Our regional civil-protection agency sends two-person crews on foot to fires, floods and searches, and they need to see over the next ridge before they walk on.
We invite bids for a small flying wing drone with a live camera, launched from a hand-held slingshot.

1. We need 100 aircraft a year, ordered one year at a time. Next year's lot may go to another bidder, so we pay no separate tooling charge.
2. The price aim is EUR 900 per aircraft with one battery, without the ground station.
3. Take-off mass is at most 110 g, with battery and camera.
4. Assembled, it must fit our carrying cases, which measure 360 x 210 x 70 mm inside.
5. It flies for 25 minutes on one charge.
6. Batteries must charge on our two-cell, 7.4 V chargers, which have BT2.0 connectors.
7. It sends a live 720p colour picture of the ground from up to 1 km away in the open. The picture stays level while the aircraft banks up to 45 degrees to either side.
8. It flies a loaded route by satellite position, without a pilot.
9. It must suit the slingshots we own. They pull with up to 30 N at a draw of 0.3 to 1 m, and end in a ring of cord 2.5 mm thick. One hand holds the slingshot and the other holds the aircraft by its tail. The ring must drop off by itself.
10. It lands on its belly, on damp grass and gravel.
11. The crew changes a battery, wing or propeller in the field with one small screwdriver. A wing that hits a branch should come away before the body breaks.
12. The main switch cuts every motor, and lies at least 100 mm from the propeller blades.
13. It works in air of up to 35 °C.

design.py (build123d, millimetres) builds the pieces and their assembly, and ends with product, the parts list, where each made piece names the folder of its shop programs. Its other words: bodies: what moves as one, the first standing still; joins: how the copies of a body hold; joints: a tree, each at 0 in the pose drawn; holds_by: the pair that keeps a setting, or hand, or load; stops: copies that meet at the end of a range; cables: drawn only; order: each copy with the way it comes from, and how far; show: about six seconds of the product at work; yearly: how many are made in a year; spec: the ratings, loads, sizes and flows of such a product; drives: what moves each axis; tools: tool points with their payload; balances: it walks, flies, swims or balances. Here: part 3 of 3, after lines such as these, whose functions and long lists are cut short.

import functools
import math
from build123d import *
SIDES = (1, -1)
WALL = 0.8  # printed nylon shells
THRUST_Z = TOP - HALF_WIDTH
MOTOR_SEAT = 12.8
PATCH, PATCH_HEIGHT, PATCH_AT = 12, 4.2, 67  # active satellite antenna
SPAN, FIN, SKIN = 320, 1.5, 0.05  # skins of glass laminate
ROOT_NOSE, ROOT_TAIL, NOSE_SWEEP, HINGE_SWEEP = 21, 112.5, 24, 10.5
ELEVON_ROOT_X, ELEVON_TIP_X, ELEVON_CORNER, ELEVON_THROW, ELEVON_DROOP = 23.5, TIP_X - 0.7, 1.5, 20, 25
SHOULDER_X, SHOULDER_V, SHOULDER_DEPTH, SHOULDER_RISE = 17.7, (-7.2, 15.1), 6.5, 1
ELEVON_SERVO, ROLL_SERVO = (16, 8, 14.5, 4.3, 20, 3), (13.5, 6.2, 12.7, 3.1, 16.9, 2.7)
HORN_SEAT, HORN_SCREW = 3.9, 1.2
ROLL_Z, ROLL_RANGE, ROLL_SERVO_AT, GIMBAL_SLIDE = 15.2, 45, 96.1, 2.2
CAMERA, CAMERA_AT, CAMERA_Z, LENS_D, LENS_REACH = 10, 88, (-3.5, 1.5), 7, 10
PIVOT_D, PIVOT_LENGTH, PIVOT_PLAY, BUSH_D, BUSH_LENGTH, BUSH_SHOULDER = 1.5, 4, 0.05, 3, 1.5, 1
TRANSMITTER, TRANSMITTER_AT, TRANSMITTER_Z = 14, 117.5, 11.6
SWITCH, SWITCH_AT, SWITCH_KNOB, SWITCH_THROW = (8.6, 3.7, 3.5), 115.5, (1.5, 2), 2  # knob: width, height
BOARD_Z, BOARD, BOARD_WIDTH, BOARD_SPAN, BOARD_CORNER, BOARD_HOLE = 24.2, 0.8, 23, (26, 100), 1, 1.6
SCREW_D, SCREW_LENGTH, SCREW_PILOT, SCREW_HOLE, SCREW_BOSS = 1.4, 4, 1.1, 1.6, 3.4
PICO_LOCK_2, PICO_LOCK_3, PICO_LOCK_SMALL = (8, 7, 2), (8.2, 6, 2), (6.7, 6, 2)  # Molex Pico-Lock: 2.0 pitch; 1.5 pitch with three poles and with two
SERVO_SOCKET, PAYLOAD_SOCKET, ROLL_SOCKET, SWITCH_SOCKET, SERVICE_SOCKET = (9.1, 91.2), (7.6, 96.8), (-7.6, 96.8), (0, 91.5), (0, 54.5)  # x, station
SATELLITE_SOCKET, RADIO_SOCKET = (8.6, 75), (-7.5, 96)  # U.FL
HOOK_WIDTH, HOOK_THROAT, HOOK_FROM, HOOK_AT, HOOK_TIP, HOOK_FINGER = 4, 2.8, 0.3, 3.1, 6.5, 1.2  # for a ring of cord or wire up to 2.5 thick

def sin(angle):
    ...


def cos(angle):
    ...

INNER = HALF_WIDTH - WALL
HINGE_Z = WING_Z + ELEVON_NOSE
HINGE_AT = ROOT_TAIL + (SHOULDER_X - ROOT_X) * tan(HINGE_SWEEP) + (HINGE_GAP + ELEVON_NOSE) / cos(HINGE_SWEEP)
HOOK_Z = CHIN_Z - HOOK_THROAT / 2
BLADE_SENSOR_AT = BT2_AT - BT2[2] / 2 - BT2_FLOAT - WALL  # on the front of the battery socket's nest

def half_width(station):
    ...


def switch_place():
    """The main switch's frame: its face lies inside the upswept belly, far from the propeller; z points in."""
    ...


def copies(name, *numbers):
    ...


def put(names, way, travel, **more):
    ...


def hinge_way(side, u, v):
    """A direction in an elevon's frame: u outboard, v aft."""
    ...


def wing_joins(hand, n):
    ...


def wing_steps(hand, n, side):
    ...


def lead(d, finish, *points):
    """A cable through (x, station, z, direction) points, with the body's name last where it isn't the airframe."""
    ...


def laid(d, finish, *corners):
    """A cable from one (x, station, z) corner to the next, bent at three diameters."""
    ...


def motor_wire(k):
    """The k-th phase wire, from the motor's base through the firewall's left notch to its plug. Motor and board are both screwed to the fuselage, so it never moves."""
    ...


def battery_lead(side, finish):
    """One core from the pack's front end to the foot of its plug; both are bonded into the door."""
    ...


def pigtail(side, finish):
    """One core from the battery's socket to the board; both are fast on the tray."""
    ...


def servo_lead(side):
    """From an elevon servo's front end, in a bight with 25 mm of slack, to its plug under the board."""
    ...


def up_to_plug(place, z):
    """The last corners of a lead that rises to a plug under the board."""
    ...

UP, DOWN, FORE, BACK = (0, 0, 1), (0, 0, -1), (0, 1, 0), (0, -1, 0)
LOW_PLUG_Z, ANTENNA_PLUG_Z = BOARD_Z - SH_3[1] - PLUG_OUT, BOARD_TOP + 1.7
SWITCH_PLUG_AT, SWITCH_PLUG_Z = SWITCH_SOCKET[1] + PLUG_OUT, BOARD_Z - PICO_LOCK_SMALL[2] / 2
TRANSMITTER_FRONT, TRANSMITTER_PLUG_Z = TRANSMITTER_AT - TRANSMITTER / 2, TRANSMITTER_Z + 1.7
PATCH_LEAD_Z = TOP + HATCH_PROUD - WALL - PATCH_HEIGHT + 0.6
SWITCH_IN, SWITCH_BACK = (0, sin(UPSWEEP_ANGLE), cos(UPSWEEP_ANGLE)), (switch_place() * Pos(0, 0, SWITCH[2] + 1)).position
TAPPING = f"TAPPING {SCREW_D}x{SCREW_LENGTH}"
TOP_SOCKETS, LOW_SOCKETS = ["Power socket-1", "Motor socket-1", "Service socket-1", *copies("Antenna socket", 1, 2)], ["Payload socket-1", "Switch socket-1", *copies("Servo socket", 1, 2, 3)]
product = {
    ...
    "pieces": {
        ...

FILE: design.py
        "Tray screw": {"bought": TAPPING, "finish": "stainless steel"},  # these and the board's are austenitic, for the compass's sake
        "Board screw": {"bought": TAPPING, "finish": "stainless steel"},
        "Coupler screw": {"bought": f"TAPPING {HORN_SCREW}x{SCREW_LENGTH}"},
        "Pivot pin": {"bought": f"ISO2338 {PIVOT_D}x{PIVOT_LENGTH}"},
    },
    "bodies": {
        "airframe": [],
        "rotor": ["Motor rotor-1", "Propeller-1", "Blade magnet-1"],
        "right flap": ["Right elevon-1", "Elevon root-1", *copies("Elevon skin", 1, 2), "Hinge rod-1", "Coupler-1", "Coupler screw-1", "Elevon servo output-1"],
        "left flap": ["Left elevon-1", "Elevon root-2", *copies("Elevon skin", 3, 4), "Hinge rod-2", "Coupler-2", "Coupler screw-2", "Elevon servo output-2"],
        "gimbal": ["Cradle-1", "Camera-1", "Pivot pin-1", "Roll servo output-1"],
        "slider": ["Main switch slider-1"],
    },
    "joins": [
        ["Insert-1", "Fuselage-1", "press"], ["Insert-2", "Fuselage-1", "press"], ["Insert-3", "Belly pod-1", "press"],
        ["Wear film-1", "Battery door-1", "glue"], ["Heel film-1", "Belly pod-1", "glue"], ["Propeller-1", "Motor rotor-1", "press"],
        ["Blade magnet-1", "Motor rotor-1", "glue"], ["Blade sensor-1", "Tray-1", "glue"],
        *([name, "Battery door-1", "glue"] for name in ("Battery tape-1", "Battery pad-1", "Battery plug-1")), ["Battery-1", "Battery tape-1", "glue"],
        ["Hatch gasket-1", "Fuselage-1", "glue"], ["Satellite antenna-1", "Hatch-1", "glue"],
        ["Video transmitter-1", "Heat spreader-1", "glue"],  # by heat-conducting tape
        # Servos, spreader, front guide, the battery's socket and the window's rim are stuck with silicone that peels off. Pin and bush are bonded apart from each other
        ["Front guide-1", "Fuselage-1", "glue"], ["Rear guide-1", "Fuselage-1", "glue"], ["Battery socket-1", "Tray-1", "glue"],
        ["Window-1", "Belly pod-1", "glue"], ["Heat spreader-1", "Belly pod-1", "glue"], ["Roll servo-1", "Belly pod-1", "glue"], ["Main switch-1", "Belly pod-1", "glue"],
        ["Camera-1", "Cradle-1", "glue"], ["Pivot bush-1", "Belly pod-1", "glue"], ["Pivot pin-1", "Cradle-1", "glue"], ["Roll servo output-1", "Cradle-1", "press"],
        *([name, "Autopilot-1", "solder"] for name in TOP_SOCKETS + LOW_SOCKETS),
        *([f"{kind} plug-{n}", f"{kind} socket-{n}", "press"] for kind, count in (("Battery", 1), ("Power", 1), ("Motor", 1), ("Servo", 3), ("Payload", 1), ("Switch", 1), ("Antenna", 2)) for n in range(1, count + 1)),
        *wing_joins("Right", 1), *wing_joins("Left", 2),
    ],
    "joints": [
        {"name": "propeller", "type": "hinge", "on": "airframe", "moves": "rotor", "at": [0, -MOTOR_SEAT / 2, THRUST_Z], "axis": [0, 1, 0]},
        *({"name": f"{hand} elevon", "type": "hinge", "on": "airframe", "moves": f"{hand} flap", "at": [side * SHOULDER_X, -HINGE_AT, HINGE_Z],
           "axis": [cos(HINGE_SWEEP), -side * sin(HINGE_SWEEP), 0], "range": [-ELEVON_THROW, ELEVON_THROW]} for hand, side in zip(("right", "left"), SIDES)),
        {"name": "camera roll", "type": "hinge", "on": "airframe", "moves": "gimbal", "at": [0, -CAMERA_AT, ROLL_Z], "axis": [0, 1, 0], "range": [-ROLL_RANGE, ROLL_RANGE]},
        {"name": "main switch", "type": "slide", "on": "airframe", "moves": "slider", "at": list(switch_place().position), "axis": [1, 0, 0], "range": [0, SWITCH_THROW],
         "holds_by": ["Main switch slider-1", "Main switch-1"]},
    ],
    "stops": [{"joint": "main switch", "at": end, "between": ["Main switch slider-1", "Main switch-1"]} for end in (0, SWITCH_THROW)],

    "drives": [
        {"joint": "propeller", "by": ["Motor stator-1", "Motor rotor-1"], "rated": 0.005, "peak": 0.007, "speed": 144000},
        {"joint": "right elevon", "by": ["Elevon servo-1", "Elevon servo output-1"], "rated": 0.01, "peak": 0.025, "speed": 600},
        {"joint": "left elevon", "by": ["Elevon servo-2", "Elevon servo output-2"], "rated": 0.01, "peak": 0.025, "speed": 600},
        {"joint": "camera roll", "by": ["Roll servo-1", "Roll servo output-1"], "rated": 0.003, "peak": 0.007, "speed": 300},
    ],
    "tools": [{"on": "Cradle-1", "at": [0, -CAMERA_AT, ROLL_Z + CAMERA_Z[0]], "payload_kg": 0.002}],
    # Rails
    #   7.4 V, 4.5 A peak: battery, through its BT2.0 connector (also the charger's), the pigtail, a 6 A fuse and the main transistor, to the bridge and the converter
    #   5 V, 1.1 A peak: the 2 A converter, to the three servos and, through a transistor, the video transmitter; a track of its own, right over the supply's, brings their current back
    #   3.3 V, 0.2 A: two 0.5 A regulators, to the bridge's controller and to processor, sensors, satellite receiver and radio; the transmitter feeds the camera
    # Loads
    #   motor, 3.5 A peak: the bridge, by three 26 AWG wires through the firewall; sensorless, and braked by the bridge's low sides; its lead is bedded in silicone in the firewall's notch
    #   elevon servos, 0.3 A each at stall: two timer outputs of the processor, by a three-core lead each
    #   roll servo, 0.15 A: a timer output, by a three-core lead with its own plug
    #   video transmitter with camera, 0.26 A: a serial output, through the payload plug; the processor turns it on from arming to landing, and for a minute's check on the ground
    #   camera: the transmitter, by a slack lead over the cradle
    #   satellite antenna, 5 mA: the receiver, through its coaxial lead
    #   blade sensor, 12 mA: a 3.3 V regulator; a timer input of the processor reads the shaft's angle, by a soldered three-core lead
    #   main switch, under the tail: the main transistor's gate, by two cores and a latched plug of its own; off, or with its lead broken, it cuts every drive
    #   service socket, under the hatch: the processor's programming port and a serial console
    "cables": [
        *map(battery_lead, SIDES, ("red rubber", "black rubber")),
        *map(pigtail, SIDES, ("red rubber", "black rubber")),
        *map(motor_wire, (-1, 0, 1)),
        # blade sensor, over the nest's roof to the board's front edge; both are fast on the tray
        lead(0.7, "grey rubber", (-0.6, BLADE_SENSOR_AT, THRUST_Z + 2.2, BACK), (-0.6, BOARD_SPAN[0], BOARD_Z + BOARD / 2, BACK)),
        *map(servo_lead, SIDES),
        # Roll servo, transmitter and main switch each have a plug, with one core to a contact, and a lead that is long enough to lay the pod aside
        laid(0.8, "orange rubber", (-1.5, 106, ROLL_Z + ROLL_SERVO[3]), (-1.5, 106, 26.5), (-1.5, 114, 26.5), (-6.5, 114, 26.5), (-5.9, 102.4, 26.5), (-5.9, 102.4, 13), *up_to_plug(ROLL_SOCKET, 13)),
        laid(0.8, "grey rubber", (5, TRANSMITTER_FRONT, TRANSMITTER_PLUG_Z), (4.9, 101, TRANSMITTER_PLUG_Z), (4.9, 101, 8), (4.9, 106.5, 8), (4.9, 106.5, 2.7), *up_to_plug(PAYLOAD_SOCKET, 2.7)),
        laid(0.7, "black rubber", (0, -SWITCH_BACK.Y, SWITCH_BACK.Z), (0, 109.6, SWITCH_BACK.Z + 0.8), (0, 109.6, 16), (0, 109.1, 24), (4.2, 103.2, 24), (4.2, 103.2, 19.2), (4.2, 98.3, 19.2),
             (0, 96, SWITCH_PLUG_Z), (0, SWITCH_PLUG_AT, SWITCH_PLUG_Z)),
        lead(0.7, "black rubber", (0, CAMERA_AT, ROLL_Z + CAMERA_Z[1], UP, "gimbal"), (-1.5, 91.5, 21, (-0.5, -1, 0)), (-4.6, 99, 17, (0, -1, -0.8)), (-4.6, TRANSMITTER_FRONT, TRANSMITTER_PLUG_Z, BACK)),
        # satellite antenna, with a loop that lets the hatch come off
        laid(0.8, "grey rubber", (-4.5, PATCH_AT - PATCH / 2 + 0.5, PATCH_LEAD_Z), (-4.5, 53, PATCH_LEAD_Z), (-4.5, 46, 28.2), (SATELLITE_SOCKET[0], 46, 28.2),
             (SATELLITE_SOCKET[0], 64, ANTENNA_PLUG_Z), (SATELLITE_SOCKET[0], SATELLITE_SOCKET[1] - 3, ANTENNA_PLUG_Z)),
        # Wire antennas of the 2.4 GHz radio and the video transmitter. Both lie across the fuselage, to radiate fore and aft; their insulated tips are stuck to the shell
        laid(0.6, "grey rubber", (RADIO_SOCKET[0], RADIO_SOCKET[1] + 3, ANTENNA_PLUG_Z), (RADIO_SOCKET[0], 102, ANTENNA_PLUG_Z), (-11, 104, 30), (11.4, 104, 30), (INNER - 0.3, 104, 22.5)),
        lead(0.6, "grey rubber", (-4.5, TRANSMITTER_AT + 6, TRANSMITTER_PLUG_Z, BACK), (-2, TRANSMITTER_AT + 8.5, 14, (1, 0, 0)), (half_width(TRANSMITTER_AT + 8.5) - WALL, TRANSMITTER_AT + 8.5, 15, (1, 0, 0))),
    ],
    "order": [
        {"put": ["Fuselage-1"]},
        put("Insert-1", UP, 8),
        put("Insert-2", DOWN, 8),
        put("Rear guide-1", (1, 0, 0), 35),
        put("Hatch gasket-1", UP, 5),
        *(step for n, side in zip((1, 2), SIDES) for step in (
            put([f"Elevon servo-{n}", f"Elevon servo output-{n}"], DOWN, 25), put(f"Coupler-{n}", hinge_way(side, 1, 0), 10), put(f"Coupler screw-{n}", hinge_way(side, 1, 0), 15))),
        {"group": "avionics", "steps": [
            {"put": ["Tray-1"]},
            # The sockets are reflowed with the board's other parts, not put on afterwards
            {"group": "board", "steps": [{"put": ["Autopilot-1"]}, put(TOP_SOCKETS, UP, 5), put(LOW_SOCKETS, DOWN, 5)]},
            put("@board", UP, 10),
            put(copies("Board screw", 1, 2, 3, 4), UP, 10),
            put(copies("Antenna plug", 1, 2), UP, 5),
            put("Battery socket-1", DOWN, 10),
            put("Blade sensor-1", FORE, 10),
            put(["Power plug-1", "Motor plug-1"], FORE, 10)]},  # the motor, on its short lead, follows the tray to the fuselage
        put("@avionics", FORE, 90),
        put(copies("Tray screw", 1, 2, 3, 4), DOWN, 10),
        put("Front guide-1", (1, 0, 0), 35),
        {"group": "drive", "steps": [{"put": ["Firewall-1"]}, put(["Motor stator-1", "Motor rotor-1"], FORE, 10), put(copies("Motor screw", 1, 2, 3, 4), BACK, 10), put("Blade magnet-1", BACK, 10)]},
        put("@drive", FORE, 20),
        put(copies("Firewall screw", 1, 2), FORE, 25),
        put("Nose cap-1", FORE, 30),
        put(copies("Cap screw", 1, 2), FORE, 25),
        {"put": ["Switch plug-1"], "path": [[0, -PICO_LOCK_SMALL[1] + 0.8, 0], [0, 0, -15]]},
        put(["Payload plug-1", *copies("Servo plug", 1, 2, 3)], DOWN, 10),
        {"group": "payload", "steps": [
            {"put": ["Belly pod-1"]},
            put("Insert-3", DOWN, 8),
            put("Heel film-1", DOWN, 5),
            put("Pivot bush-1", BACK, 5),
            put(["Main switch-1", "Main switch slider-1"], SWITCH_IN, 15),
            {"put": ["Window-1"], "path": [[0, 0, 2], [0, -1, 0], [0, 0, 18]]},
            {"group": "gimbal", "steps": [{"put": ["Cradle-1"]}, put("Camera-1", UP, 15), put("Pivot pin-1", FORE, 8), put(["Roll servo-1", "Roll servo output-1"], BACK, 8)]},
            {"put": ["@gimbal"], "path": [[0, -GIMBAL_SLIDE, 0], [0, 0, 22]]},
            put("Heat spreader-1", UP, 15),
            put("Video transmitter-1", UP, 15)]},
        put("@payload", DOWN, 25),
        put(copies("Pod screw", 1, 2, 3), DOWN, 22),
        put(["Front joiner-1", "Rear joiner-1"], (1, 0, 0), 105),  # they lie loose between the panels, so a broken one is simply changed
        *wing_steps("Right", 1, 1), *wing_steps("Left", 2, -1),
        {"group": "pack", "steps": [{"put": ["Battery door-1"]}, put("Wear film-1", DOWN, 5), put(["Battery tape-1", "Battery pad-1"], UP, 15), put("Battery-1", UP, 20), put("Battery plug-1", UP, 10)]},
        put("@pack", DOWN, 25),
        put(copies("Door screw", 1, 2), DOWN, 12),
        # The antenna rides in on the tray, plugged in, and is lifted through the opening to be stuck into the hatch
        {"group": "lid", "steps": [{"put": ["Hatch-1"]}, put("Satellite antenna-1", DOWN, 8)]},
        {"put": ["@lid"], "path": [[0, 2.5, 0.35], [0, 0, 10]]},
        put("Hatch screw-1", UP, 10),
        put("Propeller-1", FORE, 12),
    ],
    # The blades are laid level, 5 above the slingshot's band, and a holding current of 1 A from the bridge keeps them so.
    # Both elevons rise while the blade sensor reads within 5 degrees of the angle at switch-on; only then does the crew draw.
    # The motor starts 0.2 s after the accelerometer has felt the pull end, when the ring is metres behind.
    "show": [
        {"move": {"main switch": SWITCH_THROW}, "seconds": 0.3},
        {"move": {"right elevon": -ELEVON_THROW / 2, "left elevon": -ELEVON_THROW / 2}, "seconds": 0.5},
        {"move": {"propeller": 1440, "right elevon": -ELEVON_THROW, "left elevon": -ELEVON_THROW}, "seconds": 1, "steady": True},
        {"move": {"propeller": 3240, "right elevon": -ELEVON_THROW, "left elevon": ELEVON_THROW, "camera roll": -ROLL_RANGE}, "seconds": 1.2, "steady": True},
        {"move": {"propeller": 5400, "right elevon": ELEVON_THROW, "left elevon": -ELEVON_THROW, "camera roll": ROLL_RANGE}, "seconds": 1.5, "steady": True},
        {"move": {"propeller": 6840, "right elevon": -ELEVON_THROW / 2, "left elevon": -ELEVON_THROW / 2, "camera roll": 0}, "seconds": 1, "steady": True},
        {"move": {"propeller": 7200, "right elevon": 0, "left elevon": 0}, "seconds": 0.7},
    ],
    "spec": {
        "size": [SPAN, 185, None], "grams": 99, "volts": 7.4, "watts": 10, "run_hours": 0.42,
        "loads": [{"on": "Nose cap-1", "newtons": 30, "way": [0, 1, 0], "at": [0, -HOOK_AT, HOOK_Z]},
                  {"joint": "right elevon", "newton_metres": 0.006}, {"joint": "left elevon", "newton_metres": 0.006}],
    },
}
